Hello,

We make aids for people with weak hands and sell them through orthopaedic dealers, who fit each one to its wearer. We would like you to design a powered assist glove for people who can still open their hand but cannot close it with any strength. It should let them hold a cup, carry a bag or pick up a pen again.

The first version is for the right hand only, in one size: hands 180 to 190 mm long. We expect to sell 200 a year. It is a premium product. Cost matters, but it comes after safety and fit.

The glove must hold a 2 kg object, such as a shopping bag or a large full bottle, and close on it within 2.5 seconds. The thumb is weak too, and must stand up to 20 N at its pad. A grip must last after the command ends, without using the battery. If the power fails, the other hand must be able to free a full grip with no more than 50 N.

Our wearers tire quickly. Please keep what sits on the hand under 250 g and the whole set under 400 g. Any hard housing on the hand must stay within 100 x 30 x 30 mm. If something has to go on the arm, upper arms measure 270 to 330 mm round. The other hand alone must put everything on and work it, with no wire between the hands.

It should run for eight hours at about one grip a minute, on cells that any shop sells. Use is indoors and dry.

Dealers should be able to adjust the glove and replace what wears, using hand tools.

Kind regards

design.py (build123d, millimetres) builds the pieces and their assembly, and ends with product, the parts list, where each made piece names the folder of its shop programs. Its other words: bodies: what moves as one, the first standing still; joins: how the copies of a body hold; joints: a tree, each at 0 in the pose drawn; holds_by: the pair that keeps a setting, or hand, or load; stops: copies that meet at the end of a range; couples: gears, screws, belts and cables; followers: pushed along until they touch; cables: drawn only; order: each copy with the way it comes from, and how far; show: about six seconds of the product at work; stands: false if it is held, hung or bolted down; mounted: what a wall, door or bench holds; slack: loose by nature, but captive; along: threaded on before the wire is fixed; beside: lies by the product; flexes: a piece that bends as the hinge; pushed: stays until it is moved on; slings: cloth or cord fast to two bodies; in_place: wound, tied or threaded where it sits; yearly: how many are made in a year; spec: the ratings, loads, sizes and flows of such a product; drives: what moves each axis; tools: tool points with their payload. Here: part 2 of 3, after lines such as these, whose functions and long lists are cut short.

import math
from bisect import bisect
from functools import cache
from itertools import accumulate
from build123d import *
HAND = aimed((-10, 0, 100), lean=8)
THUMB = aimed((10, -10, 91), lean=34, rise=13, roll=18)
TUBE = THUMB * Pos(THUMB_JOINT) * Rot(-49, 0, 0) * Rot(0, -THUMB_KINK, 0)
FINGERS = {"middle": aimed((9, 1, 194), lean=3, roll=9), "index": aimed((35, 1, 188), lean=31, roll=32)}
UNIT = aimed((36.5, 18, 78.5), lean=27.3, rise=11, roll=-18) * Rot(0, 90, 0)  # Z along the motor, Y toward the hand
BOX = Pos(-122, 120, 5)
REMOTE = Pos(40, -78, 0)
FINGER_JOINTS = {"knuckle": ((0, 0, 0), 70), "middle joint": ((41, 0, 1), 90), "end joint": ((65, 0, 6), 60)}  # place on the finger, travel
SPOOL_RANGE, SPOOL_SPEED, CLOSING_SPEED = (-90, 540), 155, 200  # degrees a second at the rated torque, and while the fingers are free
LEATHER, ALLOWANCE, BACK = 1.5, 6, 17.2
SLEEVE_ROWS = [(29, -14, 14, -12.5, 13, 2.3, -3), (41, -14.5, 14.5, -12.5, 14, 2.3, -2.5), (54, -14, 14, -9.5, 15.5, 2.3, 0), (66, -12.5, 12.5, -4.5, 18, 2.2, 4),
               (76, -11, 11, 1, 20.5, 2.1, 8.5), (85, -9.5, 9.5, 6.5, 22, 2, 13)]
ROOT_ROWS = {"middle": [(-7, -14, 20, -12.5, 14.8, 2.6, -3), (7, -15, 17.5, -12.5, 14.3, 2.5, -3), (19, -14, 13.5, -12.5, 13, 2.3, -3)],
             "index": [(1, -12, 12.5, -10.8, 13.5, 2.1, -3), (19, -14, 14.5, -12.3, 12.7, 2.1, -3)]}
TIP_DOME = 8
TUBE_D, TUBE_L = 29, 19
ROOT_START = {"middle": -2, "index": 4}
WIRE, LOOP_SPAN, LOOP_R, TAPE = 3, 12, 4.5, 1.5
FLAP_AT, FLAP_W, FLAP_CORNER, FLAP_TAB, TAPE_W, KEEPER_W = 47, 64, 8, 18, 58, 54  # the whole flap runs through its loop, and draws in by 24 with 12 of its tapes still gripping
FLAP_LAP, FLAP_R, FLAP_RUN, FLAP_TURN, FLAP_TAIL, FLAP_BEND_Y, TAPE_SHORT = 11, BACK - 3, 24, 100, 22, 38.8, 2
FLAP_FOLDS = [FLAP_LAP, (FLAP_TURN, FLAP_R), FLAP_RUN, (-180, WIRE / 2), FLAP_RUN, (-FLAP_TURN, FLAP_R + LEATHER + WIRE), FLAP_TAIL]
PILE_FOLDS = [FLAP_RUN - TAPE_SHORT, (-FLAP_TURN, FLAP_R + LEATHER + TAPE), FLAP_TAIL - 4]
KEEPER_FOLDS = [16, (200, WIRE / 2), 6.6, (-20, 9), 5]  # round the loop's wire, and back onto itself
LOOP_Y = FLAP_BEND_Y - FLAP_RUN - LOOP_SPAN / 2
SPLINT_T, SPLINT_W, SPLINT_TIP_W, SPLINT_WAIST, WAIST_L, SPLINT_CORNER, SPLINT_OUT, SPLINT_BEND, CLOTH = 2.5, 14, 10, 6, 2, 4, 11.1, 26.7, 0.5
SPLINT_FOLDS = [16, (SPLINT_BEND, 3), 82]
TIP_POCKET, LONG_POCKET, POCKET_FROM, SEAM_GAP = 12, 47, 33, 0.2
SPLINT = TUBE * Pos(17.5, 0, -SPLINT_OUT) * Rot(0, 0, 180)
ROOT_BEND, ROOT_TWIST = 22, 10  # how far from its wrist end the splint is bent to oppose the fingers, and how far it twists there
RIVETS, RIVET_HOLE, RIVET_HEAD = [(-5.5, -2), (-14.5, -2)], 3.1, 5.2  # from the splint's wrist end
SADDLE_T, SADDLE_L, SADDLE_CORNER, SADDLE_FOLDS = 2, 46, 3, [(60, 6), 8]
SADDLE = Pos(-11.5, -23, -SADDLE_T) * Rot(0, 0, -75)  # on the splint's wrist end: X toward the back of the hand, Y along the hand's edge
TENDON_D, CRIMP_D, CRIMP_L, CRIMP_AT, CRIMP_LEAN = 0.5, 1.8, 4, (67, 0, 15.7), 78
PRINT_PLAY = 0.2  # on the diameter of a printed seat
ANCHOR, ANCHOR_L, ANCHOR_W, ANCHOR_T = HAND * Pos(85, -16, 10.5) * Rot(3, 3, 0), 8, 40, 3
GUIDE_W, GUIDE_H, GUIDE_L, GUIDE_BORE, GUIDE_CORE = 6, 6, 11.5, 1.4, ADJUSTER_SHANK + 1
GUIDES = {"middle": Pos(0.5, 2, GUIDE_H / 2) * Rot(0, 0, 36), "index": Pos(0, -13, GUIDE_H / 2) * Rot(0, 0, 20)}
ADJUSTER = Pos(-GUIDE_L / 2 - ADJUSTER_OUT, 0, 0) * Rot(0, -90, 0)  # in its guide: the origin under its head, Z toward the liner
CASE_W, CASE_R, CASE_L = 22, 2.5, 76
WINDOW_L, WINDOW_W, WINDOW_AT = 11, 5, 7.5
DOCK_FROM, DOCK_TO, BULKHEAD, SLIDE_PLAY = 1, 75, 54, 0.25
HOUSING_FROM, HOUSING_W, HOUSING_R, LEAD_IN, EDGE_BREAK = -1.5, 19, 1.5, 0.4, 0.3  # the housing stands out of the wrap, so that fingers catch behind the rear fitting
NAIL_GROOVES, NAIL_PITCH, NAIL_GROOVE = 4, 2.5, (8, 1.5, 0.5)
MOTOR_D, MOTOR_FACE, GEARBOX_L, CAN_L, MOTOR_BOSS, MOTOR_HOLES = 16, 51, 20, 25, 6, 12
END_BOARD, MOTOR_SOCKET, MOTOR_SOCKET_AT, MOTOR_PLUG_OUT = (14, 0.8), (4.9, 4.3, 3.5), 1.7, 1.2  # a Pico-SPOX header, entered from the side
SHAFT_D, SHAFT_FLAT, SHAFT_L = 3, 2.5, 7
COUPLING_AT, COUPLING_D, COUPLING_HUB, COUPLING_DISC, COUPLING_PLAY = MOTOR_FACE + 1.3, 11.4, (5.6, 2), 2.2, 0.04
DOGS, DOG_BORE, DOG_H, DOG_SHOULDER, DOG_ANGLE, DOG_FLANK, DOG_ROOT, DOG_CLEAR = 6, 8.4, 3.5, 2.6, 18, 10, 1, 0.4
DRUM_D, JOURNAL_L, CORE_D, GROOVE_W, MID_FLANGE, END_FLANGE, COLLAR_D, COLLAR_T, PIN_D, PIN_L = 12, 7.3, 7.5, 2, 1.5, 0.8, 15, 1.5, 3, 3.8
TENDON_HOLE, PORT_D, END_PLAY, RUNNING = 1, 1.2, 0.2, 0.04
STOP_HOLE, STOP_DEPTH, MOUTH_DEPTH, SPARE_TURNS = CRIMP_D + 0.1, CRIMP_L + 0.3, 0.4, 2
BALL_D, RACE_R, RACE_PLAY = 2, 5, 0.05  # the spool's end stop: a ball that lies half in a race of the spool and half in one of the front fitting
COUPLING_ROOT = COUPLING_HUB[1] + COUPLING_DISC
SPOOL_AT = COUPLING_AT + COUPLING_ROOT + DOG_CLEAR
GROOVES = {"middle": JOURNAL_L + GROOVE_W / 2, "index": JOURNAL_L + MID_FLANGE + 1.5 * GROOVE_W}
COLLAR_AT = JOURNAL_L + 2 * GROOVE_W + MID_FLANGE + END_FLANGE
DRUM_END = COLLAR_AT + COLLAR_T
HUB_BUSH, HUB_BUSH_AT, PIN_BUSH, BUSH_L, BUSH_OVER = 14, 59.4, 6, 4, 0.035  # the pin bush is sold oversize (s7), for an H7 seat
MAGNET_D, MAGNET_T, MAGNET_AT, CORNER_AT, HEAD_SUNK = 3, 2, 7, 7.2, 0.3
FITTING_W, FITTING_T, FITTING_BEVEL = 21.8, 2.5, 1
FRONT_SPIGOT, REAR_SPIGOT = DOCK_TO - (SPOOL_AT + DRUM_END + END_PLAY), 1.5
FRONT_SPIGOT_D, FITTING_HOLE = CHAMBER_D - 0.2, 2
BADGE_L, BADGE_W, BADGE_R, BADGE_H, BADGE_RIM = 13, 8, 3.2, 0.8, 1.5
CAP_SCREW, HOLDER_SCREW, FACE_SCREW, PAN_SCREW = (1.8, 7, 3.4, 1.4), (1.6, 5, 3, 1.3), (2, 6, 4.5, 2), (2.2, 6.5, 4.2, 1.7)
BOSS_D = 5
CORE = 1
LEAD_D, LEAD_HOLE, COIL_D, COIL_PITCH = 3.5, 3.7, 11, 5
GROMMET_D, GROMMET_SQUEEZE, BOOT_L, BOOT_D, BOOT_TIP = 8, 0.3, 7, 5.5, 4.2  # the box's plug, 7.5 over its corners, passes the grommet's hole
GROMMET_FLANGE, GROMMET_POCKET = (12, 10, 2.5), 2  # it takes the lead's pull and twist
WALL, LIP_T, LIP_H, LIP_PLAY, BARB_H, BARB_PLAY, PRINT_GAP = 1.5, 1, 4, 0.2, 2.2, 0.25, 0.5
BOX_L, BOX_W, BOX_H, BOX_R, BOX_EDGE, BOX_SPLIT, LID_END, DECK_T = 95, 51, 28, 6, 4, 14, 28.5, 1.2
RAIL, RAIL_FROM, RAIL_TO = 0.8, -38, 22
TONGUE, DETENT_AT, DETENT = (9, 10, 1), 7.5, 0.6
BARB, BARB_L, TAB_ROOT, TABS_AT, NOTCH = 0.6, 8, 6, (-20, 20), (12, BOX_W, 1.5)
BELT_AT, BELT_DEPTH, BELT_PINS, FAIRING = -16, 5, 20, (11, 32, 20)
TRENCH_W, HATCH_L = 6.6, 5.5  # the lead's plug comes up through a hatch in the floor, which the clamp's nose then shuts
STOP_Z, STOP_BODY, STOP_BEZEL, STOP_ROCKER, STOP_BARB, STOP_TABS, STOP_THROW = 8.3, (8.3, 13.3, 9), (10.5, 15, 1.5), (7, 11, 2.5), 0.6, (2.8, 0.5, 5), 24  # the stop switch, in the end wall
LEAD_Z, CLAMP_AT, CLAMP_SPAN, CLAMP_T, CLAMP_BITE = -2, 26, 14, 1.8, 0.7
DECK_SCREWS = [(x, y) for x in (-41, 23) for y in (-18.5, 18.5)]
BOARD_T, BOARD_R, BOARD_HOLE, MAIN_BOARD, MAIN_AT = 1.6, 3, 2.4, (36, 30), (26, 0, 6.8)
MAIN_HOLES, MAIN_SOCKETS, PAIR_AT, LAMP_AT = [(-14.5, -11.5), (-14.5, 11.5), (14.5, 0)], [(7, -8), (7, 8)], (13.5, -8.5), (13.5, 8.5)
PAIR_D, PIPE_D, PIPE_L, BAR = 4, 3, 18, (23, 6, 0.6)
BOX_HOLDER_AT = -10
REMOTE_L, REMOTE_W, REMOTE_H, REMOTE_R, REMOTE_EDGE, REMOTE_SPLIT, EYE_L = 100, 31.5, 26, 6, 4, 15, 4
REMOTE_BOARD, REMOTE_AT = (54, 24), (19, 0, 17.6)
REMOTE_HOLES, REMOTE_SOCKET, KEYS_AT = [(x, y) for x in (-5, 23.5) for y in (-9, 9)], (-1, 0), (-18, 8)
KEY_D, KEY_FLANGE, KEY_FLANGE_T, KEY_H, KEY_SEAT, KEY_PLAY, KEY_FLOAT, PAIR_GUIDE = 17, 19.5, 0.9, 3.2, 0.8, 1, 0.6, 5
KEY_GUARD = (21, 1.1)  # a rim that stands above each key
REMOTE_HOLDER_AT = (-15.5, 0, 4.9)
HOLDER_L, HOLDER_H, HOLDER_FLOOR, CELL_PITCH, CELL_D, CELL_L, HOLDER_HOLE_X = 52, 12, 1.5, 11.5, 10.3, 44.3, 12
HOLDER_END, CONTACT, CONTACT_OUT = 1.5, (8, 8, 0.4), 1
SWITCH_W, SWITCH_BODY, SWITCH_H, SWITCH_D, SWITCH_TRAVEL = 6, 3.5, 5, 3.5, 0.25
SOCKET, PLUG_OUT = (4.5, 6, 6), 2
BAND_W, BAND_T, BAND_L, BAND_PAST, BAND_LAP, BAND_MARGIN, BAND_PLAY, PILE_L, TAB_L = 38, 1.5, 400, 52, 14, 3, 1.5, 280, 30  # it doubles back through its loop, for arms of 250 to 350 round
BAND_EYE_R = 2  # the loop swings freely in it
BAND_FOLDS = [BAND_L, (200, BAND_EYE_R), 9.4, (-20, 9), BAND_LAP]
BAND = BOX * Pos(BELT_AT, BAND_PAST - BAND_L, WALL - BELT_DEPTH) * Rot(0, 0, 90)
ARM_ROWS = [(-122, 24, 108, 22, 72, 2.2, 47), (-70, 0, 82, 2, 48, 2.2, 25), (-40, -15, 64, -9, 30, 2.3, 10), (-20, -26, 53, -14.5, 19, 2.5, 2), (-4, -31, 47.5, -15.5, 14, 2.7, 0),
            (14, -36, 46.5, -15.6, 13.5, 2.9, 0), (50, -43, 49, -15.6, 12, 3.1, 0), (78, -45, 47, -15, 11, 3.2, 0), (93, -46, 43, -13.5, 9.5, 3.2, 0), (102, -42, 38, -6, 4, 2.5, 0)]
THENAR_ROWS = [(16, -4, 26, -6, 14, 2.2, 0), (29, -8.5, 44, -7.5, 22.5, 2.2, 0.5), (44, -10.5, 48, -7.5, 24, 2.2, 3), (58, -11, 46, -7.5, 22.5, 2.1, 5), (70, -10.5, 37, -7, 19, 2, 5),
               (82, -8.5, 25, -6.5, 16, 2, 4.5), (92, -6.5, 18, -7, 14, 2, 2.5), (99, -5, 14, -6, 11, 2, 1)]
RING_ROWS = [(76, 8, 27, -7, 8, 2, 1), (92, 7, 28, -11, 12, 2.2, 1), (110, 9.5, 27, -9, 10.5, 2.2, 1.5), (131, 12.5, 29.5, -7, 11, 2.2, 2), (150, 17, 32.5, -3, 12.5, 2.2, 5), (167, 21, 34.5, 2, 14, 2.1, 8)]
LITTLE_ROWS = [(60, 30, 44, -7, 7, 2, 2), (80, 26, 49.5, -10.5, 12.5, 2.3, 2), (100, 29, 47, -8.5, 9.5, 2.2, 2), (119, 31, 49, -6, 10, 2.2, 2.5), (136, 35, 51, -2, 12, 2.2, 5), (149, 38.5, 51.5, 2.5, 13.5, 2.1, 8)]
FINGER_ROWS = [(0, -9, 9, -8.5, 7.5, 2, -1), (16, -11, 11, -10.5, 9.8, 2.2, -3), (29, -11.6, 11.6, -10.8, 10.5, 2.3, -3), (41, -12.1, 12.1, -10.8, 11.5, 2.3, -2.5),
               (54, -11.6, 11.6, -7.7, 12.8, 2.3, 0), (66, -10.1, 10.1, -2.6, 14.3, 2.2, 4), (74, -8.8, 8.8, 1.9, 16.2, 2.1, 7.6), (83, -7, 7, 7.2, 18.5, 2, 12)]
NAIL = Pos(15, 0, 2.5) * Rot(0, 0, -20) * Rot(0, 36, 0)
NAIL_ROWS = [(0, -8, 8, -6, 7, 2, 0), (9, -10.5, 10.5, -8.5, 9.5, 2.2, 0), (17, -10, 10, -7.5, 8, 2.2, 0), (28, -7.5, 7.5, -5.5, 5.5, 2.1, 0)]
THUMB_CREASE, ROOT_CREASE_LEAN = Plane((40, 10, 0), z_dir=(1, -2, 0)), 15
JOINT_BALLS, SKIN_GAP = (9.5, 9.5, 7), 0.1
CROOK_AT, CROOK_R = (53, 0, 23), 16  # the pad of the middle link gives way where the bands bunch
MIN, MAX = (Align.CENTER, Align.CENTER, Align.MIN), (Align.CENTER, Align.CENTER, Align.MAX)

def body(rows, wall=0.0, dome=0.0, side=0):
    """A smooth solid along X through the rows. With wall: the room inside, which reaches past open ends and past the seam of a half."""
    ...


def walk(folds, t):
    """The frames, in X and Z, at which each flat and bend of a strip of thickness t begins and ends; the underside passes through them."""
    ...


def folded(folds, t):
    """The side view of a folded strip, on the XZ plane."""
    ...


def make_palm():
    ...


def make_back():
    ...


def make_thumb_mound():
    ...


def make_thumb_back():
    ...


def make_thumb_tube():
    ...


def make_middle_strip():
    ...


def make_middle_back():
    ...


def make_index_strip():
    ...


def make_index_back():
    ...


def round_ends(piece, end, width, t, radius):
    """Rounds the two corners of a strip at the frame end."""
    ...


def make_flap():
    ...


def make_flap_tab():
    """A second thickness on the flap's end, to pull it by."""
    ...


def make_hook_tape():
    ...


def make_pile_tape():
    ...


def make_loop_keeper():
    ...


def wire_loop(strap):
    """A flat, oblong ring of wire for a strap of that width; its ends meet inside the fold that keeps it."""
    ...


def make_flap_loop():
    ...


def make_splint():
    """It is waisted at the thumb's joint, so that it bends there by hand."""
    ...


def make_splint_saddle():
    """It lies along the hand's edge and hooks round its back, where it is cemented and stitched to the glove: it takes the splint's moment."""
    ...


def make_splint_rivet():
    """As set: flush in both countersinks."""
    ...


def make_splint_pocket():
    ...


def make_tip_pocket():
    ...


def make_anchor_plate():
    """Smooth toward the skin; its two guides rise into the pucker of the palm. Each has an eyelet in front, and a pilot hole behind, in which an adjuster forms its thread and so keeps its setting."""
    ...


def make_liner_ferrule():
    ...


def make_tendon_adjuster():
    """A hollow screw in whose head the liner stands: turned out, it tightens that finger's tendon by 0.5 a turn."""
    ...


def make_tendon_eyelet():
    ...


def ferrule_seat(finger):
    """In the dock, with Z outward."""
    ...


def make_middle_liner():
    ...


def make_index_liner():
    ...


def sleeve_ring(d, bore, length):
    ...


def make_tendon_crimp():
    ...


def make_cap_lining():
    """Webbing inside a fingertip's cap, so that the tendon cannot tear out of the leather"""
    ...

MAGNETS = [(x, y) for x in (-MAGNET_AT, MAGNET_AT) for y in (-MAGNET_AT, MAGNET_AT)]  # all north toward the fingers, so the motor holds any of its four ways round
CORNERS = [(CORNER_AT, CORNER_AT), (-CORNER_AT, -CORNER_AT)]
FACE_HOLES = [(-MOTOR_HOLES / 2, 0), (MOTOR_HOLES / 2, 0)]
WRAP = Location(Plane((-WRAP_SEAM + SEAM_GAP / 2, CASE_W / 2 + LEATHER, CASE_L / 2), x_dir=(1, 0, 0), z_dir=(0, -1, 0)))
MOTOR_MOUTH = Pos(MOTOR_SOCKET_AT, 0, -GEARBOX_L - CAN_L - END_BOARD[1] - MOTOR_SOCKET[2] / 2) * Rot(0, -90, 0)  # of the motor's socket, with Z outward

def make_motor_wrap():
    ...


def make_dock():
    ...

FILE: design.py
def make_motor_housing():
    with BuildPart() as housing:
        with BuildSketch(Plane.XY.offset(HOUSING_FROM)):
            RectangleRounded(HOUSING_W, HOUSING_W, HOUSING_R)
        extrude(amount=BULKHEAD - HOUSING_FROM)
        chamfer(housing.faces().sort_by(Axis.Z)[-1].edges(), LEAD_IN)
        with Locations(Plane((0, 0, HOUSING_FROM), z_dir=(0, 0, -1))):
            CounterBoreHole(MOTOR_BOSS / 2 + 0.1, MOTOR_D / 2 + 0.15, MOTOR_FACE - HOUSING_FROM)
        chamfer(housing.faces().sort_by(Axis.Z)[0].inner_wires()[0].edges(), LEAD_IN)
        with Locations(*[(*at, BULKHEAD - HEAD_SUNK) for at in FACE_HOLES]):
            CounterSinkHole(1.1, FACE_SCREW[2] / 2, depth=BULKHEAD - HEAD_SUNK - MOTOR_FACE, counter_sink_angle=90)
            Cylinder(FACE_SCREW[2] / 2, HEAD_SUNK, align=MIN, mode=Mode.SUBTRACT)
        with Locations(*[(*at, BULKHEAD) for at in MAGNETS]):
            Hole((MAGNET_D + PRINT_PLAY) / 2, MAGNET_T)
        with Locations(*[(*at, HOUSING_FROM) for at in CORNERS]):
            Cylinder(CAP_SCREW[3] / 2, CAP_SCREW[1] - 1, align=MIN, mode=Mode.SUBTRACT)
        for side in range(4):  # a ladder of nail grips
            with BuildSketch(Plane.YZ.rotated((0, 0, 90 * side)).offset(HOUSING_W / 2)):
                with Locations(*[(0, WINDOW_AT + NAIL_GROOVE[1] + k * NAIL_PITCH) for k in range(NAIL_GROOVES)]):
                    SlotOverall(*NAIL_GROOVE[:2])
            extrude(amount=-NAIL_GROOVE[2], mode=Mode.SUBTRACT)
    return housing.part


def fitting_plate():
    """What both bright end fittings start from: the outer face is on Z = FITTING_T."""
    with BuildPart() as plate:
        with BuildSketch():
            RectangleRounded(FITTING_W, FITTING_W, CASE_R)
        extrude(amount=FITTING_T)
        chamfer(plate.faces().sort_by(Axis.Z)[-1].edges(), FITTING_BEVEL)
        with Locations(*[(*at, FITTING_T) for at in CORNERS]):
            CounterSinkHole(FITTING_HOLE / 2, CAP_SCREW[2] / 2, counter_sink_angle=90)
    return plate.part


def race_ends(piece):
    """Between which angles the stop ball can run in the "spool" or the "fitting": each race gives half of the spool's travel."""
    return sorted(end / 2 * (1 if piece == "spool" else -1) for end in SPOOL_RANGE)


def race(piece, z):
    start, end = race_ends(piece)
    with BuildPart() as way:
        with BuildSketch(Plane.XZ.rotated((0, 0, start))):
            with Locations((RACE_R, z)):
                Circle(BALL_D / 2 + RACE_PLAY)
        revolve(axis=Axis.Z, revolution_arc=end - start)
        for face in way.faces().filter_by(GeomType.PLANE):
            with Locations(Plane(face)):
                Sphere(BALL_D / 2 + RACE_PLAY, arc_size1=0, align=MIN)
    return way.part


def make_stop_ball():
    with BuildPart() as ball:
        Sphere(BALL_D / 2)
    return ball.part


def make_front_fitting():
    plate, stop = fitting_plate(), race("fitting", -FRONT_SPIGOT - END_PLAY / 2)
    with BuildPart() as fitting:
        add(plate)
        with BuildSketch(Plane.XY.offset(FITTING_T)):
            RectangleRounded(BADGE_W, BADGE_L, BADGE_R)
            RectangleRounded(BADGE_W - 2 * BADGE_RIM, BADGE_L - 2 * BADGE_RIM, BADGE_R - BADGE_RIM, mode=Mode.SUBTRACT)
        extrude(amount=BADGE_H)
        Cylinder(FRONT_SPIGOT_D / 2, FRONT_SPIGOT, align=MAX)
        with Locations((0, 0, -FRONT_SPIGOT)):
            Cylinder(PIN_BUSH / 2, BUSH_L, align=MIN, mode=Mode.SUBTRACT)
        chamfer(fitting.faces().sort_by(Axis.Z)[0].edges(), EDGE_BREAK)
        add(stop, mode=Mode.SUBTRACT)
    return fitting.part


def grommet_pocket():
    with BuildSketch() as pocket:
        RectangleRounded(*(size + PRINT_PLAY for size in GROMMET_FLANGE[:2]), GROMMET_FLANGE[2] + PRINT_PLAY / 2)
    return pocket.sketch


def make_rear_fitting():
    plate = fitting_plate()
    with BuildPart() as fitting:
        add(plate)
        Cylinder(MOTOR_D / 2, REAR_SPIGOT, align=MAX)
        chamfer(fitting.faces().sort_by(Axis.Z)[0].edges(), EDGE_BREAK)
        extrude(Pos(0, 0, -REAR_SPIGOT) * grommet_pocket(), amount=GROMMET_POCKET, mode=Mode.SUBTRACT)
        with Locations((0, 0, FITTING_T)):
            CounterSinkHole(GROMMET_D / 2, GROMMET_D / 2 + EDGE_BREAK, counter_sink_angle=90)
    return fitting.part


def dog_flank():
    """A dog's side, across from the radius on which it bears and up from its root: the foot, the shoulder and the point."""
    across = lambda z: ((DOG_H + DOG_CLEAR) / 2 - z) * math.tan(math.radians(DOG_FLANK))
    return [(across(0), 0), (across(DOG_SHOULDER), DOG_SHOULDER), (across(DOG_SHOULDER) - (DOG_H - DOG_SHOULDER), DOG_H)]


def dog_gap():
    """The room between two dogs, centred on X, from their root upward."""
    foot, shoulder, point = dog_flank()
    half, top = 180 / DOGS - DOG_ANGLE / 2, (point[0] - 0.5, DOG_H + 0.5)
    with BuildPart() as gap:
        with BuildSketch(Plane.YZ.rotated((0, 0, -half))) as side:
            Polygon(foot, (DRUM_D / 2, 0), (DRUM_D / 2, top[1]), top, shoulder, align=None)
            fillet(side.vertices().sort_by_distance((*foot, 0))[0], DOG_ROOT)
        extrude(amount=DRUM_D)
        split(bisect_by=Plane.XZ, keep=Keep.TOP)
        mirror(about=Plane.XZ)
    return gap.part


def spool_profile():
    """Radius and height of the spool's outline, from its dogs to its pin."""
    drum, pin, collar, core = (DRUM_D - RUNNING) / 2, (PIN_D - RUNNING) / 2, COLLAR_D / 2, CORE_D / 2
    grooves = [p for z in GROOVES.values() for p in ((drum, z - GROOVE_W / 2), (core, z - GROOVE_W / 2), (core, z + GROOVE_W / 2), (drum, z + GROOVE_W / 2))]
    return [(drum - EDGE_BREAK, 0), (drum, EDGE_BREAK), *grooves, (drum, COLLAR_AT), (collar, COLLAR_AT), (collar, DRUM_END), (pin, DRUM_END),
            (pin, DRUM_END + PIN_L - EDGE_BREAK), (pin - EDGE_BREAK, DRUM_END + PIN_L)]


def make_spool():
    drill_point, gap, stop = STOP_HOLE / 2 / math.tan(math.radians(59)), dog_gap(), race("spool", DRUM_END + END_PLAY / 2)
    with BuildPart() as spool:
        with BuildSketch(Plane.XZ):
            Polygon((0, 0), *spool_profile(), (0, DRUM_END + PIN_L), align=None)
        revolve(axis=Axis.Z)
        Cylinder(DOG_BORE / 2, DOG_H, align=MIN, mode=Mode.SUBTRACT)
        with Locations(Pos(0, 0, DOG_H) * Rot(180, 0, 0)), PolarLocations(0, DOGS):
            add(gap, mode=Mode.SUBTRACT)
        add(stop, mode=Mode.SUBTRACT)
        with Locations(*[Location((0, 0, z), (0, 90, 0)) for z in GROOVES.values()]):  # each tendon passes through the core
            Cylinder(TENDON_HOLE / 2, DRUM_D, mode=Mode.SUBTRACT)
        for side, depth in ((-1, STOP_DEPTH), (1, MOUTH_DEPTH)):  # its crimp is sunk in one side, and the other mouth is eased
            with Locations(*[Location((side * (CORE_D / 2 - depth), 0, z), (0, -side * 90, 0)) for z in GROOVES.values()]):
                Cylinder(STOP_HOLE / 2, depth + 1, align=MAX, mode=Mode.SUBTRACT)
                Cone(STOP_HOLE / 2, 0, drill_point, align=MIN, mode=Mode.SUBTRACT)
    return spool.part


def d_section(play=0.0):
    with BuildSketch() as flat:
        Circle((SHAFT_D + play) / 2)
        with Locations((0, SHAFT_FLAT - SHAFT_D / 2 + play / 2)):
            Rectangle(SHAFT_D, SHAFT_D, align=(Align.CENTER, Align.MIN), mode=Mode.SUBTRACT)
    return flat.sketch


def make_coupling():
    gap = dog_gap()
    with BuildPart() as coupling:
        Cylinder(COUPLING_HUB[0] / 2, COUPLING_HUB[1], align=MIN)
        with Locations((0, 0, COUPLING_HUB[1])):
            Cylinder(COUPLING_D / 2, COUPLING_DISC + DOG_H, align=MIN)
        chamfer(coupling.faces().sort_by(Axis.Z)[-1].edges(), EDGE_BREAK)
        with Locations((0, 0, COUPLING_ROOT)):
            Cylinder(DOG_BORE / 2, DOG_H, align=MIN, mode=Mode.SUBTRACT)
            with PolarLocations(0, DOGS):
                add(gap, mode=Mode.SUBTRACT)
        extrude(d_section(COUPLING_PLAY), amount=COUPLING_ROOT, mode=Mode.SUBTRACT)
    return coupling.part


def motor_plug_nose(play=0.0):
    return MOTOR_SOCKET[2] - 1.1 + play, MOTOR_SOCKET[1] - 1.1 + play, MOTOR_SOCKET[0] - 1


def make_motor_plug():
    with BuildPart() as plug:
        Box(MOTOR_SOCKET[2] - 0.2, MOTOR_SOCKET[1], MOTOR_PLUG_OUT, align=MIN)
        Box(*motor_plug_nose(), align=MAX)
        Box(MOTOR_SOCKET[2] / 2 - 0.1, 1, MOTOR_SOCKET[0] - 1, align=(Align.MAX, Align.CENTER, Align.MAX))  # key
    return plug.part


def make_gear_motor():
    with BuildPart() as motor:
        Cylinder(MOTOR_D / 2, GEARBOX_L, align=MAX)
        chamfer(motor.edges().filter_by(GeomType.CIRCLE), 0.3)
        Cylinder(MOTOR_BOSS / 2, 1, align=MIN)
        with Locations((0, 0, -GEARBOX_L)):
            Cylinder(MOTOR_D / 2 - 0.25, CAN_L, align=MAX)
        with Locations((0, 0, -GEARBOX_L - CAN_L)):
            Cylinder(END_BOARD[0] / 2, END_BOARD[1], align=MAX)
        with Locations(MOTOR_MOUTH):
            Box(*MOTOR_SOCKET[::-1], align=MAX)
            Box(*motor_plug_nose(0.1), align=MAX, mode=Mode.SUBTRACT)
            Box(MOTOR_SOCKET[2] / 2, 1.1, MOTOR_SOCKET[0] - 1, align=(Align.MAX, Align.CENTER, Align.MAX), mode=Mode.SUBTRACT)
        with Locations((0, 0, 1)):
            Hole(SHAFT_D / 2 + 0.03, 6)
        with Locations(*FACE_HOLES):
            Hole(FACE_SCREW[0] / 2, 4)
    return motor.part


def make_motor_shaft():
    with BuildPart() as shaft:
        with Locations((0, 0, COUPLING_AT - MOTOR_FACE)):
            Cylinder(SHAFT_D / 2, 6, align=MAX)
        extrude(d_section(), amount=SHAFT_L)
    return shaft.part


def make_hub_bush():
    return sleeve_ring(HUB_BUSH, DRUM_D, BUSH_L)


def make_pin_bush():
    return sleeve_ring(PIN_BUSH + BUSH_OVER, PIN_D, BUSH_L)


def make_magnet():
    with BuildPart() as magnet:
        Cylinder(MAGNET_D / 2, MAGNET_T, align=MIN)
        chamfer(magnet.edges().filter_by(GeomType.CIRCLE), 0.15)
    return magnet.part


def screw(size, sunk, point):
    """A countersunk or pan head screw with a cross recess."""
    d, length, head, _ = size
    top = 0 if sunk else 0.8 * d
    crown = [(head / 2, 0), (d / 2, (d - head) / 2)] if sunk else [(head / 3, top), (head / 2, top / 2), (head / 2, 0), (d / 2, 0)]
    with BuildPart() as piece:
        with BuildSketch(Plane.XZ):
            Polygon((0, -length), (0, top), *crown, (d / 2, point - length), (max(d / 2 - point / 2, 0.2), -length), align=None)
        revolve(axis=Axis.Z)
        with Locations((0, 0, top)), PolarLocations(0, 2, angular_range=180):
            Box(0.5 * head, 0.2 * d, 0.3 * d, align=MAX, mode=Mode.SUBTRACT)
    return piece.part


def make_fitting_screw():
    return screw(CAP_SCREW, True, 0.6)


def make_holder_screw():
    return screw(HOLDER_SCREW, True, 0.6)


def make_pan_screw():
    return screw(PAN_SCREW, False, 1.8)


def make_motor_screw():
    d, length, head, _ = FACE_SCREW
    with BuildPart() as piece:
        Cylinder(d / 2, length, align=MAX)
        Cone(d / 2, head / 2, (head - d) / 2, align=MAX)
        with BuildSketch():
            RegularPolygon(0.65, 6, major_radius=False)
        extrude(amount=-0.9, mode=Mode.SUBTRACT)
    return piece.part


def make_lead_grommet():
    """Moulded on the lead: an oblong flange behind the rear fitting, and a boot outside it."""
    neck = FITTING_T + REAR_SPIGOT - GROMMET_POCKET
    with BuildPart() as grommet:
        with BuildSketch():
            RectangleRounded(*GROMMET_FLANGE)
        extrude(amount=-GROMMET_POCKET)
        Cylinder((GROMMET_D + GROMMET_SQUEEZE) / 2, neck, align=MIN)
        with Locations((0, 0, neck)):
            Cone(BOOT_D / 2, BOOT_TIP / 2, BOOT_L, align=MIN)
        Hole(LEAD_D / 2)
    return grommet.part


# ---------------------------------------------------------------- Battery box and remote

BOX_SIZE, REMOTE_SIZE = (BOX_L, BOX_W, BOX_H, BOX_R, BOX_EDGE), (REMOTE_L - EYE_L, REMOTE_W, REMOTE_H, REMOTE_R, REMOTE_EDGE)
MAIN, REMOTE_PCB = Pos(MAIN_AT), Pos(REMOTE_AT) * Pos(-EYE_L / 2, 0, 0)
BOX_HOLDER, REMOTE_HOLDER = Pos(BOX_HOLDER_AT, 0, BOX_SPLIT), Pos(REMOTE_HOLDER_AT) * Pos(-EYE_L / 2, 0, 0)
CLAMP_SCREWS = [(CLAMP_AT, -CLAMP_SPAN / 2), (CLAMP_AT, CLAMP_SPAN / 2)]
BELT_SCREWS = [(BELT_AT - BELT_PINS / 2, 0), (BELT_AT + BELT_PINS / 2, 0)]
STOP = Pos(-BOX_L / 2, 0, STOP_Z) * Rot(0, -90, 0)  # on the box's end wall, with Z outward


def on(frame, places, z=0.0):
    return [frame * Pos(*at, z) for at in places]


def holder_holes(cells):
    return [(side * HOLDER_HOLE_X, side * (cells - 1) * CELL_PITCH / 2) for side in (-1, 1)]


def pebble(size, inset=0.0):
    """A case's rounded outside, or with inset the room in it."""
    length, width, height, corner, edge = size
    with BuildPart() as block:
        with BuildSketch(Plane.XY.offset(inset)):
            RectangleRounded(length - 2 * inset, width - 2 * inset, corner - inset)
        extrude(amount=height - 2 * inset)
        fillet([e for face in block.faces().filter_by(Plane.XY) for e in face.edges()], edge - inset)
    return block.part


def half_shell(size, z, keep):
    outside, room = pebble(size), pebble(size, WALL)
    with BuildPart() as half:
        add(outside)
        add(room, mode=Mode.SUBTRACT)
        split(bisect_by=Plane.XY.offset(z), keep=keep)
    return half.part


def rim(size, z, inset, t=0.0):
    """The case's outline at z, drawn in by inset; with t, only a band of that width."""
    with BuildSketch(Plane.XY.offset(z)) as band:
        RectangleRounded(size[0] - 2 * inset, size[1] - 2 * inset, size[3] - inset)
        if t:
            RectangleRounded(size[0] - 2 * (inset + t), size[1] - 2 * (inset + t), size[3] - inset - t, mode=Mode.SUBTRACT)
    return band.sketch


def ridges(size, z, out, start, end, ramp, play=0.0):
    """Ridges that stand out of a lip's long sides from start to end; ramp: how far their underside rises; with play, their grooves."""
    root, ledge = size[1] / 2 - WALL - LIP_PLAY, z + LIP_H - BARB_H
    tip = root + out + play / 3
    with BuildPart() as pair:
        with BuildSketch(Plane.YZ.offset(start - play)):
            Polygon((root - 0.3, ledge - ramp - play), (root, ledge - ramp - play), (tip, ledge - play), (tip, ledge + 0.3 + play), (root - 0.3, z + LIP_H + 2 * play), align=None)
            mirror(about=Plane.YZ)
        extrude(amount=end - start + 2 * play)
    return pair.part


def detent(play=0.0):
    """The ridge on the tongue that keeps the lid shut; with play, its groove. Both flanks lie at 45 degrees: a thumb slides the lid over it with 8 to 13 N."""
    high = DETENT + LIP_PLAY + play
    with BuildPart() as ridge:
        with BuildSketch(Plane.XZ):
            with Locations((LID_END - DETENT_AT, BOX_H - WALL - LIP_PLAY)):
                Trapezoid(2 * high + 0.4, high, 45, align=(Align.CENTER, Align.MIN))
        extrude(amount=TONGUE[1] / 2 + 2 * play, both=True)
    return ridge.part


def make_box_base():
    shell, (start, end, wide) = half_shell(BOX_SIZE, BOX_SPLIT, Keep.BOTTOM), FAIRING
    with BuildPart() as base:
        add(shell)
        with BuildSketch(Plane.XZ):  # guide for the armband
            with Locations((BELT_AT, (WALL - BELT_DEPTH) / 2 - 0.25)):
                RectangleRounded(BAND_W + BAND_PLAY + 2 * WALL, BELT_DEPTH + WALL - 0.5, 1)
            with Locations((BELT_AT, 0)):
                Rectangle(BAND_W + BAND_PLAY, BELT_DEPTH - WALL, align=(Align.CENTER, Align.MAX), mode=Mode.SUBTRACT)
        extrude(amount=12, both=True)
        with BuildSketch():  # the lead comes in underneath
            with Locations(((start + end) / 2, 0)):
                RectangleRounded(end - start, wide, 3)
        extrude(amount=-BELT_DEPTH)
        with Locations(((start + end) / 2, 0, LEAD_Z - LEAD_D / 2)):
            Box(end - start - 2 * WALL, TRENCH_W, BELT_DEPTH + WALL, align=MIN, mode=Mode.SUBTRACT)
        with BuildSketch(Plane.YZ.offset(end)):  # a notch, open upward
            with Locations((0, LEAD_Z + LEAD_HOLE / 2)):
                SlotOverall(2 * LEAD_HOLE, LEAD_HOLE, rotation=90)
        extrude(amount=-WALL, mode=Mode.SUBTRACT)
        with Locations((end - WALL, 0, 0)):
            Box(WALL + HATCH_L, TRENCH_W, WALL, align=(Align.MIN, Align.CENTER, Align.MIN), mode=Mode.SUBTRACT)
        with Locations(*on(Pos(), BELT_SCREWS, WALL + BAND_T + PRINT_PLAY - BELT_DEPTH)):  # two screws pin the armband under these bosses
            Cylinder(BOSS_D / 2, CAP_SCREW[1] - WALL, align=MIN)
            Cylinder(CAP_SCREW[3] / 2, CAP_SCREW[1] - WALL - 0.8, align=MIN, mode=Mode.SUBTRACT)
        with Locations(*[place * Rot(180, 0, 0) for place in on(Pos(), BELT_SCREWS, -BELT_DEPTH)]):
            CounterSinkHole(FITTING_HOLE / 2, CAP_SCREW[2] / 2, depth=WALL, counter_sink_angle=90)
        with Locations(STOP):
            Box(STOP_BODY[0] + PRINT_PLAY, STOP_BODY[1] + PRINT_PLAY, 2 * WALL, align=MAX, mode=Mode.SUBTRACT)
        for places, top in ((DECK_SCREWS, BOX_SPLIT - DECK_T), ([tuple(p.position)[:2] for p in on(MAIN, MAIN_HOLES)], MAIN_AT[2])):
            with Locations(*on(Pos(), places, top)):
                Cylinder(BOSS_D / 2, top - 0.5, align=MAX)
                Cylinder(PAN_SCREW[3] / 2, min(top - 1.2, PAN_SCREW[1]), align=MAX, mode=Mode.SUBTRACT)
        with Locations(*on(Pos(), CLAMP_SCREWS, WALL)):
            Cylinder(PAN_SCREW[3] / 2, 5.3, align=MAX, mode=Mode.SUBTRACT)
    return base.part

def make_box_top():
    """The end cap, and the deck that carries the cells and keeps fingers off the board."""
    shell, room, rails, catch = half_shell(BOX_SIZE, BOX_SPLIT, Keep.TOP), pebble(BOX_SIZE, WALL / 2), ridges(BOX_SIZE, BOX_SPLIT, RAIL, RAIL_FROM, RAIL_TO, 0), detent()
    pair, lamp = on(MAIN, (PAIR_AT, LAMP_AT), BOX_H - MAIN_AT[2])
    with BuildPart() as top:
        extrude(rim(BOX_SIZE, BOX_SPLIT, WALL + LIP_PLAY), amount=-DECK_T)
        extrude(rim(BOX_SIZE, BOX_SPLIT, WALL + LIP_PLAY, LIP_T), amount=LIP_H)
        add(rails)
        with Locations((LID_END + WALL, 0, 0)):
            Box(BOX_L, BOX_W, 2 * BOX_H, align=(Align.MIN, Align.CENTER, Align.CENTER), mode=Mode.SUBTRACT)
        add(split(shell, Plane.YZ.offset(LID_END), mode=Mode.PRIVATE))
        add(room & Box(WALL, BOX_W, BOX_H, align=(Align.MIN, Align.CENTER, Align.MIN), mode=Mode.PRIVATE).moved(Pos(LID_END, 0, BOX_SPLIT)))
        with Locations((LID_END, 0, BOX_H - WALL - LIP_PLAY)):
            Box(*TONGUE, align=(Align.MAX, Align.CENTER, Align.MAX))
        add(catch)
        with Locations((LID_END, MAIN_SOCKETS[0][1], BOX_SPLIT + 5)):  # for the cells' wires
            Box(4 * WALL, 9, 6, align=MIN, mode=Mode.SUBTRACT)
        with BuildSketch(Plane.XY.offset(BOX_H)):
            with Locations((pair.position.X, 0)):
                SlotOverall(*BAR[:2], rotation=90)
        extrude(amount=BAR[2])
        with Locations(pair * Pos(0, 0, -1), lamp * Pos(0, 0, -1)):
            Cylinder(PAIR_D / 2 + 1.2, PAIR_GUIDE - 1, align=MAX)
        for place, d in ((pair, PAIR_D + 0.5), (lamp, PIPE_D + PRINT_PLAY)):
            with Locations(place):
                Cylinder(d / 2, 12, mode=Mode.SUBTRACT)
        with Locations(*on(BOX_HOLDER, holder_holes(3))):
            Cylinder(BOSS_D / 2 + 0.5, 5.5, align=MAX)
            Cylinder(HOLDER_SCREW[3] / 2, 4.5, align=MAX, mode=Mode.SUBTRACT)
        with Locations(*on(Pos(), DECK_SCREWS, BOX_SPLIT)):
            Cylinder(1.25, DECK_T, align=MAX, mode=Mode.SUBTRACT)
    return top.part


def make_box_lid():
    """It slides off along the deck's rails."""
    shell, grooves, catch = half_shell(BOX_SIZE, BOX_SPLIT, Keep.TOP), ridges(BOX_SIZE, BOX_SPLIT, RAIL, RAIL_FROM, LID_END, 0, BARB_PLAY), detent(0.1)
    with BuildPart() as lid:
        add(shell)
        split(bisect_by=Plane.YZ.offset(LID_END - 0.3), keep=Keep.BOTTOM)
        add(grooves, mode=Mode.SUBTRACT)
        add(catch, mode=Mode.SUBTRACT)
        with BuildSketch(Plane.XY.offset(BOX_H)):  # grip
            with Locations((BOX_HOLDER_AT, 0)), GridLocations(6, 0, 3, 1):
                SlotOverall(18, 3, rotation=90)
        extrude(amount=-0.5, mode=Mode.SUBTRACT)
    return lid.part


def make_lead_clamp():
    with BuildPart() as clamp:
        with BuildSketch():
            SlotOverall(CLAMP_SPAN + 6, 6, rotation=90)
            with GridLocations(0, CLAMP_SPAN, 1, 2):
                Circle(1.25, mode=Mode.SUBTRACT)
        extrude(amount=CLAMP_T)
        Box(4, LEAD_D + 2, WALL - LEAD_Z - LEAD_D / 2 + CLAMP_BITE, align=MAX)
        with Locations((FAIRING[1] + HATCH_L - CLAMP_AT - PRINT_PLAY, 0, CLAMP_T)):  # the nose
            Box(FAIRING[1] + HATCH_L - CLAMP_AT, TRENCH_W - 2 * PRINT_PLAY, CLAMP_T, align=(Align.MAX, Align.CENTER, Align.MAX))
            Box(WALL + HATCH_L - 2 * PRINT_PLAY, TRENCH_W - 2 * PRINT_PLAY, CLAMP_T + WALL, align=(Align.MAX, Align.CENTER, Align.MAX))
    return clamp.part


def make_stop_switch():
    """A miniature rocker switch, for a cut-out of 13.5 x 8.5."""
    high, wide, deep = STOP_BODY
    with BuildPart() as switch:
        Box(*STOP_BEZEL, align=MIN)
        chamfer(switch.faces().sort_by(Axis.Z)[-1].edges(), 0.5)
        Box(*STOP_BODY, align=MAX)
        with BuildSketch(Plane.YZ):  # its two catches
            Polygon((wide / 2, -WALL), (wide / 2, -deep + 1), (wide / 2 + STOP_BARB, -WALL - 1), (wide / 2 + STOP_BARB, -WALL), align=None)
            mirror(about=Plane.YZ)
        extrude(amount=high / 4, both=True)
        with Locations((0, 0, -deep)), GridLocations(0, wide / 2, 1, 2):
            Box(*STOP_TABS, align=MAX)
        with Locations((0, 0, STOP_BEZEL[2])):
            Box(STOP_ROCKER[0] + 0.3, STOP_ROCKER[1] + 0.5, deep * 0.7, align=MAX, mode=Mode.SUBTRACT)
    return switch.part


def make_stop_rocker():
    """About its pivot, which lies in the plane of the box's wall."""
    high, wide, proud = STOP_ROCKER
    with BuildPart() as rocker:
        with BuildSketch(Plane.YZ):
            Circle(wide / 2)
            with Locations((0, proud + 2 * wide)):
                Circle(2 * wide, mode=Mode.SUBTRACT)
            with Locations((0, -proud)):
                Rectangle(wide, wide, align=(Align.CENTER, Align.MAX), mode=Mode.SUBTRACT)
        extrude(amount=high / 2, both=True)
    return rocker.part


def board(size, holes):
    with BuildPart() as plate:
        with BuildSketch():
            RectangleRounded(*size, BOARD_R)
            with Locations(*holes):
                Circle(BOARD_HOLE / 2, mode=Mode.SUBTRACT)
        extrude(amount=BOARD_T)
    return plate.part


def make_main_board():
    return board(MAIN_BOARD, MAIN_HOLES)


def make_remote_board():
    return board(REMOTE_BOARD, REMOTE_HOLES)


def make_pair_button():
    top = BOX_H - (MAIN_AT[2] + BOARD_T + SWITCH_H - KEY_SEAT)
    with BuildPart() as button:
        Cylinder(SWITCH_W / 2, top - PAIR_GUIDE - KEY_FLOAT, align=MIN)
        Cylinder(PAIR_D / 2, top + BAR[2] + 0.6, align=MIN)
        chamfer(button.faces().sort_by(Axis.Z)[-1].edges(), 0.4)
        Cylinder((SWITCH_D + KEY_PLAY) / 2, KEY_SEAT, align=MIN, mode=Mode.SUBTRACT)
    return button.part


def make_light_pipe():
    with BuildPart() as pipe:
        Cylinder(PIPE_D / 2, PIPE_L, align=MAX)
    return pipe.part


def tape(length, width, t):
    with BuildPart() as piece:
        with BuildSketch():
            RectangleRounded(length, width, width / 4)
        extrude(amount=t)
    return piece.part


def make_armband():
    with BuildPart() as band:
        extrude(folded(BAND_FOLDS, BAND_T), amount=BAND_W / 2, both=True)
        round_ends(band, Pos(), BAND_W, BAND_T, BAND_W / 4)
        with Locations((BAND_L - BAND_PAST, 0, 0)), GridLocations(0, BELT_PINS, 1, 2):
            Cylinder(FITTING_HOLE / 2, BAND_T, align=MIN, mode=Mode.SUBTRACT)
    return band.part


def make_armband_loop():
    return wire_loop(BAND_W)


def make_armband_pile():
    return tape(PILE_L, BAND_W - 2 * BAND_MARGIN, TAPE)


def make_armband_hook():
    return tape(TAB_L, BAND_W - 2 * BAND_MARGIN, TAPE)


def barbs(play=0.0):
    """The remote's four catches. They ramp both ways, and each lets go at 5 N."""
    return [ridges(REMOTE_SIZE, REMOTE_SPLIT, BARB, x - BARB_L / 2, x + BARB_L / 2, BARB, play) for x in TABS_AT]


def make_remote_base():
    shell, catches = half_shell(REMOTE_SIZE, REMOTE_SPLIT, Keep.BOTTOM), barbs()
    lip = REMOTE_W / 2 - WALL - LIP_PLAY - LIP_T / 2
    with BuildPart() as base:
        add(shell)
        extrude(rim(REMOTE_SIZE, REMOTE_SPLIT, WALL / 2, WALL / 2 + LIP_PLAY + LIP_T), amount=-2)
        extrude(rim(REMOTE_SIZE, REMOTE_SPLIT, WALL + LIP_PLAY, LIP_T), amount=LIP_H)
        with Locations(*[(x, side * lip, REMOTE_SPLIT - TAB_ROOT) for x in TABS_AT for side in (-1, 1)]):  # each catch stands on a spring tab, free of lip and wall
            Box(BARB_L + 2 * PRINT_GAP, LIP_T + 2 * PRINT_GAP, TAB_ROOT + LIP_H, align=MIN, mode=Mode.SUBTRACT)
            Box(BARB_L, LIP_T + 2 * PRINT_GAP, 2, align=MAX)
            Box(BARB_L, LIP_T, TAB_ROOT + LIP_H, align=MIN)
        add(catches)
        with Locations(*on(REMOTE_HOLDER, holder_holes(2))):
            Cylinder(BOSS_D / 2 + 1.5, REMOTE_HOLDER_AT[2] - 0.5, align=MAX)
            Cylinder(HOLDER_SCREW[3] / 2, 4.1, align=MAX, mode=Mode.SUBTRACT)
        with BuildSketch(Plane.XY.offset(REMOTE_SPLIT - 8)):  # eye for the neck strap
            with Locations((-REMOTE_SIZE[0] / 2, 0)):
                RectangleRounded(2 * EYE_L, 14, 3)
                RectangleRounded(2 * EYE_L - 3.6, 9, 1, mode=Mode.SUBTRACT)
            split(bisect_by=Plane.YZ.offset(1 - REMOTE_SIZE[0] / 2), keep=Keep.BOTTOM)
        extrude(amount=5)
    return base.part


def make_remote_top():
    shell, grooves = half_shell(REMOTE_SIZE, REMOTE_SPLIT, Keep.TOP), barbs(BARB_PLAY / 2)
    with BuildPart() as top:
        add(shell)
        add(grooves, mode=Mode.SUBTRACT)
        with Locations((0, 0, REMOTE_SPLIT)):  # nail notches
            Box(*NOTCH, align=MIN, mode=Mode.SUBTRACT)
        with Locations(*on(REMOTE_PCB, REMOTE_HOLES, BOARD_T)):
            Cylinder(BOSS_D / 2 - 0.25, REMOTE_H - REMOTE_AT[2] - BOARD_T - 1, align=MIN)
            Cylinder(PAN_SCREW[3] / 2, 5.5, align=MIN, mode=Mode.SUBTRACT)
        with Locations(*on(REMOTE_PCB, [(x, 0) for x in KEYS_AT], REMOTE_H - REMOTE_AT[2])):
            Cone(KEY_GUARD[0] / 2 + 0.5, KEY_GUARD[0] / 2 - 0.5, KEY_GUARD[1], align=MIN)
            Cylinder(KEY_D / 2 + 0.3, 2 * WALL + 1, mode=Mode.SUBTRACT)
        with Locations(*on(REMOTE_PCB, [(x, 0) for x in KEYS_AT], BOARD_T + SWITCH_H - KEY_SEAT + KEY_FLANGE_T + KEY_FLOAT)):  # no tolerance can hold a key down
            Cylinder(KEY_FLANGE / 2 + 0.5, KEY_FLOAT, align=MAX, mode=Mode.SUBTRACT)
    return top.part


def make_key():
    with BuildPart() as key:
        Cylinder(KEY_D / 2, KEY_H, align=MIN)
        fillet(key.faces().sort_by(Axis.Z)[-1].edges(), 1)
        Cylinder(KEY_FLANGE / 2, KEY_FLANGE_T, align=MIN)
        Cylinder((SWITCH_D + KEY_PLAY) / 2, KEY_SEAT, align=MIN, mode=Mode.SUBTRACT)
    return key.part


def make_switch():
    with BuildPart() as switch:
        Box(SWITCH_W, SWITCH_W, SWITCH_BODY, align=MIN)
        with GridLocations(4.5, SWITCH_W + 1.5, 2, 2):
            Box(0.7, 1.5, 0.3, align=MIN)
        with Locations((0, 0, SWITCH_BODY)):
            Cylinder(SWITCH_D / 2 + 0.1, 1.3, align=MAX, mode=Mode.SUBTRACT)
    return switch.part


def make_switch_plunger():
    with BuildPart() as plunger:
        with Locations((0, 0, SWITCH_H)):
            Cylinder(SWITCH_D / 2, SWITCH_H - SWITCH_BODY + 0.8, align=MAX)
    return plunger.part


def make_socket():
    with BuildPart() as socket:  # JST PH, two poles at 2 mm
        Box(*SOCKET, align=MIN)
        with Locations((0, 0, 1.5)):
            Box(SOCKET[0] - 1, SOCKET[1] - 1, SOCKET[2], align=MIN, mode=Mode.SUBTRACT)
            Box(SOCKET[0], 1.2, SOCKET[2], align=(Align.MAX, Align.CENTER, Align.MIN), mode=Mode.SUBTRACT)
    return socket.part


def make_plug():
    with BuildPart() as plug:
        with Locations((0, 0, 1.5)):
            Box(SOCKET[0] - 1.1, SOCKET[1] - 1.1, SOCKET[2] - 1.5, align=MIN)
            Box(SOCKET[0] / 2, 1.1, SOCKET[2] - 1.5, align=(Align.MAX, Align.CENTER, Align.MIN))
        with Locations((0, 0, SOCKET[2])):
            Box(*SOCKET[:2], PLUG_OUT, align=MIN)
    return plug.part


def holder(cells):
    width, room = cells * CELL_PITCH + 1.5, HOLDER_L - 2 * HOLDER_END
    with BuildPart() as tray:
        Box(HOLDER_L, width, HOLDER_H, align=MIN)
        fillet(tray.edges().filter_by(Axis.Z), 1)
        with Locations((0, 0, HOLDER_FLOOR)):
            Box(room - 2 * CONTACT_OUT, width - 2.2, HOLDER_H, align=MIN, mode=Mode.SUBTRACT)
            with GridLocations(0, CELL_PITCH, 1, cells - 1):
                Box(room, 1.1, 3, align=MIN)
            with GridLocations(0, CELL_PITCH, 1, cells):
                Box(room, CONTACT[1] - 2, HOLDER_H, align=MIN, mode=Mode.SUBTRACT)
                with Locations((0, 0, CELL_D / 2)), GridLocations(room - CONTACT[2], 0, 2, 1):  # seats of the contacts
                    Box(*CONTACT[::-1], mode=Mode.SUBTRACT)
                with Locations(Location((0, 0, CELL_D / 2), (0, 90, 0))):  # for the leads
                    Cylinder(CORE, HOLDER_L, mode=Mode.SUBTRACT)
        with Locations((0, 0, HOLDER_H / 2)):  # room for fingers
            Box(HOLDER_L / 2, 2 * width, HOLDER_H, align=MIN, mode=Mode.SUBTRACT)
        with Locations(*on(Pos(), holder_holes(cells), HOLDER_FLOOR)):
            CounterSinkHole(0.9, HOLDER_SCREW[2] / 2, counter_sink_angle=90)
    return tray.part


def cell_places(cells):
    """Each cell's minus end, with Z toward its plus; every other one is turned round."""
    return [Pos(0, (k - (cells - 1) / 2) * CELL_PITCH, HOLDER_FLOOR + CELL_D / 2) * Rot(0, -90 if k % 2 else 90, 0) * Pos(0, 0, HOLDER_L / 2 - HOLDER_END - CONTACT_OUT - CELL_L) for k in range(cells)]


def make_contact_plate():
    with BuildPart() as plate:
        with Locations((0, 0, CELL_L)):
            Cylinder(1.7, CONTACT_OUT - CONTACT[2], align=MIN)
        with Locations((0, 0, CELL_L + CONTACT_OUT)):
            Box(*CONTACT, align=MAX)
    return plate.part


def make_contact_spring():
    """A conical coil, 7 long when free, on its plate."""
    fitted = HOLDER_L - 2 * HOLDER_END - CONTACT_OUT - CELL_L - CONTACT[2]
    with BuildPart() as spring:
        Cone(2.9, 1.8, fitted, align=MAX)
        Cone(2.3, 1.2, fitted, align=MAX, mode=Mode.SUBTRACT)
        with Locations((0, 0, -fitted)):
            Box(*CONTACT, align=MAX)
    return spring.part


def make_box_holder():
    return holder(3)


def make_remote_holder():
    return holder(2)


def make_cell():
    with BuildPart() as cell:
        Cylinder(CELL_D / 2, CELL_L - 1.2, align=MIN)
        chamfer(cell.edges().filter_by(GeomType.CIRCLE), 0.4)
        Cylinder(1.85, CELL_L, align=MIN)
    return cell.part


# ---------------------------------------------------------------- The wearer's hand


def thumb_share(gap):
    """The room in which the ball of the thumb moves with the splint: beyond its crease, and ahead of the splint's root."""
    with BuildPart() as room:
        Box(300, 300, 300)
        split(bisect_by=THUMB_CREASE.offset(gap), keep=Keep.TOP)
        split(bisect_by=Plane(THUMB.inverse() * THUMB_ROOT * Rot(0, ROOT_CREASE_LEAN - 90, 0)).offset(gap), keep=Keep.TOP)
    return room.part


def make_hand():
    thenar = HAND.inverse() * THUMB * (body(THENAR_ROWS) - thumb_share(0))
    with BuildPart() as hand:
        add(body(ARM_ROWS))
        add(body(RING_ROWS, dome=7))
        add(body(LITTLE_ROWS, dome=6.5))
        add(thenar)
        for finger, frame in FINGERS.items():
            root = [(ROOT_START[finger] - SKIN_GAP, *ROOT_ROWS[finger][0][1:]), *ROOT_ROWS[finger][1:], *SLEEVE_ROWS[:2]]
            add(HAND.inverse() * frame * body(root), mode=Mode.SUBTRACT)
            with Locations(HAND.inverse() * frame):
                Sphere(JOINT_BALLS[0] + SKIN_GAP, mode=Mode.SUBTRACT)
                Cylinder(JOINT_BALLS[0] + 1, 12, rotation=(0, 90, 0), align=MIN, mode=Mode.SUBTRACT)
        split(bisect_by=Plane(HAND.inverse()), keep=Keep.TOP)
    return hand.part


def phalanx(k):
    """The k-th link of a gloved finger, from its own joint to the next."""
    joints = [at for at, _ in FINGER_JOINTS.values()]
    flesh = body(FINGER_ROWS, dome=TIP_DOME - 2)
    with BuildPart() as link:
        add(flesh)
        if k == 1:
            with Locations(CROOK_AT):
                Cylinder(CROOK_R, 2 * CROOK_R, rotation=(90, 0, 0), mode=Mode.SUBTRACT)
        if k:
            split(bisect_by=Plane.YZ.offset(joints[k][0] + SKIN_GAP), keep=Keep.TOP)
        if k < 2:
            split(bisect_by=Plane.YZ.offset(joints[k + 1][0]), keep=Keep.BOTTOM)
            with Locations(joints[k + 1]):
                Sphere(JOINT_BALLS[k + 1], rotation=(0, 90, 0))
        with Locations(joints[k]):
            Sphere(JOINT_BALLS[k] + SKIN_GAP * bool(k), rotation=(0, 90, 0), mode=Mode.SUBTRACT if k else Mode.ADD)
    return link.part


def make_finger_base():
    return phalanx(0)


def make_finger_middle():
    return phalanx(1)


def make_fingertip():
    return phalanx(2)


def make_thumb_base():
    share = thumb_share(SKIN_GAP)
    with BuildPart() as base:
        add(body(THENAR_ROWS))
        add(share, mode=Mode.INTERSECT)
        with Locations(THUMB.inverse() * TUBE):
            Sphere(JOINT_BALLS[2] + SKIN_GAP, mode=Mode.SUBTRACT)
    return base.part


def make_thumb():
    inside = TUBE_D / 2 - LEATHER
    with BuildPart() as thumb:
        with BuildSketch(Plane.XY):
            Polygon((0, 0), (0, 5), (5, inside - 1), (8, inside), (15, inside), (TUBE_L, inside - 2.5), (TUBE_L, 0), align=None)
        revolve(axis=Axis.X)
        Sphere(JOINT_BALLS[2])
        add(NAIL * body(NAIL_ROWS, dome=8))
        with Locations((4, 0, SPLINT_T + CLOTH - SPLINT_OUT)):
            Box(2 * TUBE_L - 7, TUBE_D, 10, align=MAX, mode=Mode.SUBTRACT)
    return thumb.part


# ---------------------------------------------------------------- Where the copies lie

FRONT, REAR = UNIT * Pos(0, 0, DOCK_TO), UNIT * Pos(0, 0, HOUSING_FROM) * Rot(180, 0, 90)
MESH = Rot(0, 0, DOG_ANGLE + 0.2)  # the coupling's dogs lie against the spool's, ready to wind
EYELETS = [ANCHOR * guide * Pos(GUIDE_L / 2, 0, 0) * Rot(0, 90, 0) for guide in GUIDES.values()]
ADJUSTERS = [ANCHOR * guide * ADJUSTER for guide in GUIDES.values()]
FLAP = HAND * Location(Plane((FLAP_AT, FLAP_BEND_Y, -BACK - LEATHER), x_dir=(0, -1, 0), z_dir=(0, 0, 1))) * walk(FLAP_FOLDS, LEATHER)[2].inverse()
SPLINT_END = SPLINT * walk(SPLINT_FOLDS, SPLINT_T)[-1]
THUMB_ROOT = SPLINT_END * Pos(-ROOT_BEND, 0, SPLINT_T / 2) * Rot(-ROOT_TWIST, 0, 0)
SWITCHES = [BOX * MAIN * Pos(*PAIR_AT, BOARD_T), *on(REMOTE * REMOTE_PCB, [(x, 0) for x in KEYS_AT], BOARD_T)]
SOCKETS = [*on(BOX * MAIN, MAIN_SOCKETS, BOARD_T), REMOTE * REMOTE_PCB * Pos(REMOTE_SOCKET) * Rot(180, 0, 0)]
CELLS = [*(BOX * BOX_HOLDER * place for place in cell_places(3)), *(REMOTE * REMOTE_HOLDER * place for place in cell_places(2))]
PAN_SCREWS = [*on(BOX, CLAMP_SCREWS, WALL + CLAMP_T), *on(BOX * MAIN, MAIN_HOLES, BOARD_T), *on(BOX, DECK_SCREWS, BOX_SPLIT),
              *(place * Rot(180, 0, 0) for place in on(REMOTE * REMOTE_PCB, REMOTE_HOLES))]
FITTING_SCREWS = [*on(FRONT, CORNERS, FITTING_T), *on(REAR, CORNERS, FITTING_T), *(place * Rot(180, 0, 0) for place in on(BOX, BELT_SCREWS, -BELT_DEPTH))]
HOLDER_SCREWS = [*on(BOX * BOX_HOLDER, holder_holes(3), HOLDER_FLOOR), *on(REMOTE * REMOTE_HOLDER, holder_holes(2), HOLDER_FLOOR)]
CRIMPS = [*(place * Pos(CRIMP_AT) * Rot(0, CRIMP_LEAN, 0) for place in FINGERS.values()),
          *(UNIT * Pos(STOP_DEPTH - CORE_D / 2, 0, SPOOL_AT + z) * Rot(0, -90, 0) for z in GROOVES.values())]
KEEPER = HAND * Location(Plane((FLAP_AT, LOOP_Y - LOOP_SPAN / 2 - KEEPER_FOLDS[0], -BACK), x_dir=(0, 1, 0), z_dir=(0, 0, -1)))
BAND_EYE = BAND * Pos(BAND_L, 0, BAND_T + BAND_EYE_R)
POCKET, PRESSED = Rot(0, 0, 90) * Pos(SEAM_GAP / 2, 0, -CLOTH), Pos(0, 0, SWITCH_H - KEY_SEAT)

if __name__ == "__main__":
    finger_base, finger_middle, fingertip = make_finger_base(), make_finger_middle(), make_fingertip()
    lining, crimp, eyelet, ferrule, adjuster, rivet = make_cap_lining(), make_tendon_crimp(), make_tendon_eyelet(), make_liner_ferrule(), make_tendon_adjuster(), make_splint_rivet()
    magnet, fitting_screw, motor_screw, pan_screw, holder_screw = make_magnet(), make_fitting_screw(), make_motor_screw(), make_pan_screw(), make_holder_screw()
    switch, plunger, socket, plug, key = make_switch(), make_switch_plunger(), make_socket(), make_plug(), make_key()
    cell, contact_plate, contact_spring = make_cell(), make_contact_plate(), make_contact_spring()
    assembly = Compound(children=[
        HAND * make_hand(),  # Hand-1
        THUMB * make_thumb_base(),  # Thumb base-1
        TUBE * make_thumb(),  # Thumb-1
        *[place * finger_base for place in FINGERS.values()],  # Finger base
        *[place * finger_middle for place in FINGERS.values()],  # Finger middle
        *[place * fingertip for place in FINGERS.values()],  # Fingertip
        HAND * make_palm(),  # Palm-1
        HAND * make_back(),  # Back-1
        THUMB * make_thumb_mound(),  # Thumb mound-1
        THUMB * make_thumb_back(),  # Thumb back-1
        TUBE * make_thumb_tube(),  # Thumb tube-1
        FINGERS["middle"] * make_middle_strip(),  # Middle strip-1
        FINGERS["middle"] * make_middle_back(),  # Middle back-1
        FINGERS["index"] * make_index_strip(),  # Index strip-1
        FINGERS["index"] * make_index_back(),  # Index back-1
        *[place * lining for place in FINGERS.values()],  # Cap lining
        *[place * crimp for place in CRIMPS],  # Tendon crimp
        FLAP * make_flap(),  # Flap-1
        FLAP * walk(FLAP_FOLDS, LEATHER)[-1] * Pos(0, 0, LEATHER) * make_flap_tab(),  # Flap tab-1
        FLAP * Pos(0, 0, -TAPE) * make_hook_tape(),  # Hook tape-1
        FLAP * walk(FLAP_FOLDS, LEATHER)[5] * Pos(-PILE_FOLDS[0], 0, -TAPE) * make_pile_tape(),  # Pile tape-1
        KEEPER * make_loop_keeper(),  # Loop keeper-1
        HAND * Pos(FLAP_AT, LOOP_Y, -BACK - LEATHER - WIRE / 2) * make_flap_loop(),  # Flap loop-1
        SPLINT * make_splint(),  # Splint-1
        SPLINT_END * SADDLE * make_splint_saddle(),  # Splint saddle-1
        *[place * rivet for place in on(SPLINT_END, RIVETS, -SADDLE_T)],  # Splint rivet
        SPLINT_END * Pos(-POCKET_FROM - LONG_POCKET / 2, 0, 0) * POCKET * make_splint_pocket(),  # Splint pocket-1
        SPLINT * Pos(TIP_POCKET / 2, 0, 0) * POCKET * make_tip_pocket(),  # Tip pocket-1
        ANCHOR * make_anchor_plate(),  # Anchor plate-1
        *[place * eyelet for place in EYELETS],  # Tendon eyelet
        *[place * adjuster for place in ADJUSTERS],  # Tendon adjuster
        *[UNIT * ferrule_seat(finger) * ferrule for finger in FINGERS],  # Liner ferrule
        HAND * make_middle_liner(),  # Middle liner-1
        HAND * make_index_liner(),  # Index liner-1
        UNIT * WRAP * make_motor_wrap(),  # Motor wrap-1
        UNIT * make_dock(),  # Dock-1
        UNIT * make_motor_housing(),  # Motor housing-1
        FRONT * make_front_fitting(),  # Front fitting-1
        REAR * make_rear_fitting(),  # Rear fitting-1
        *[place * fitting_screw for place in FITTING_SCREWS],  # Fitting screw
        UNIT * Pos(0, 0, SPOOL_AT) * make_spool(),  # Spool-1

        UNIT * Pos(RACE_R, 0, SPOOL_AT + DRUM_END + END_PLAY / 2) * make_stop_ball(),  # Stop ball-1
        UNIT * Pos(0, 0, COUPLING_AT) * MESH * make_coupling(),  # Coupling-1
        UNIT * Pos(0, 0, MOTOR_FACE) * make_gear_motor(),  # Gear motor-1
        UNIT * Pos(0, 0, MOTOR_FACE) * MESH * make_motor_shaft(),  # Motor shaft-1
        UNIT * Pos(0, 0, MOTOR_FACE) * MOTOR_MOUTH * make_motor_plug(),  # Motor plug-1
        *[place * motor_screw for place in on(UNIT, FACE_HOLES, BULKHEAD - HEAD_SUNK)],  # Motor screw
        UNIT * Pos(0, 0, HUB_BUSH_AT) * make_hub_bush(),  # Hub bush-1
        FRONT * Pos(0, 0, -FRONT_SPIGOT) * make_pin_bush(),  # Pin bush-1
        *[place * magnet for z in (BULKHEAD, BULKHEAD - MAGNET_T) for place in on(UNIT, MAGNETS, z)],  # Magnet
        REAR * Pos(0, 0, GROMMET_POCKET - REAR_SPIGOT) * make_lead_grommet(),  # Lead grommet-1
        BOX * make_box_base(),  # Box base-1
        BOX * make_box_top(),  # Box top-1
        BOX * make_box_lid(),  # Box lid-1
        BOX * Pos(CLAMP_AT, 0, WALL) * make_lead_clamp(),  # Lead clamp-1
        BOX * MAIN * make_main_board(),  # Main board-1
        BOX * BOX_HOLDER * make_box_holder(),  # Box holder-1
        SWITCHES[0] * PRESSED * make_pair_button(),  # Pair button-1
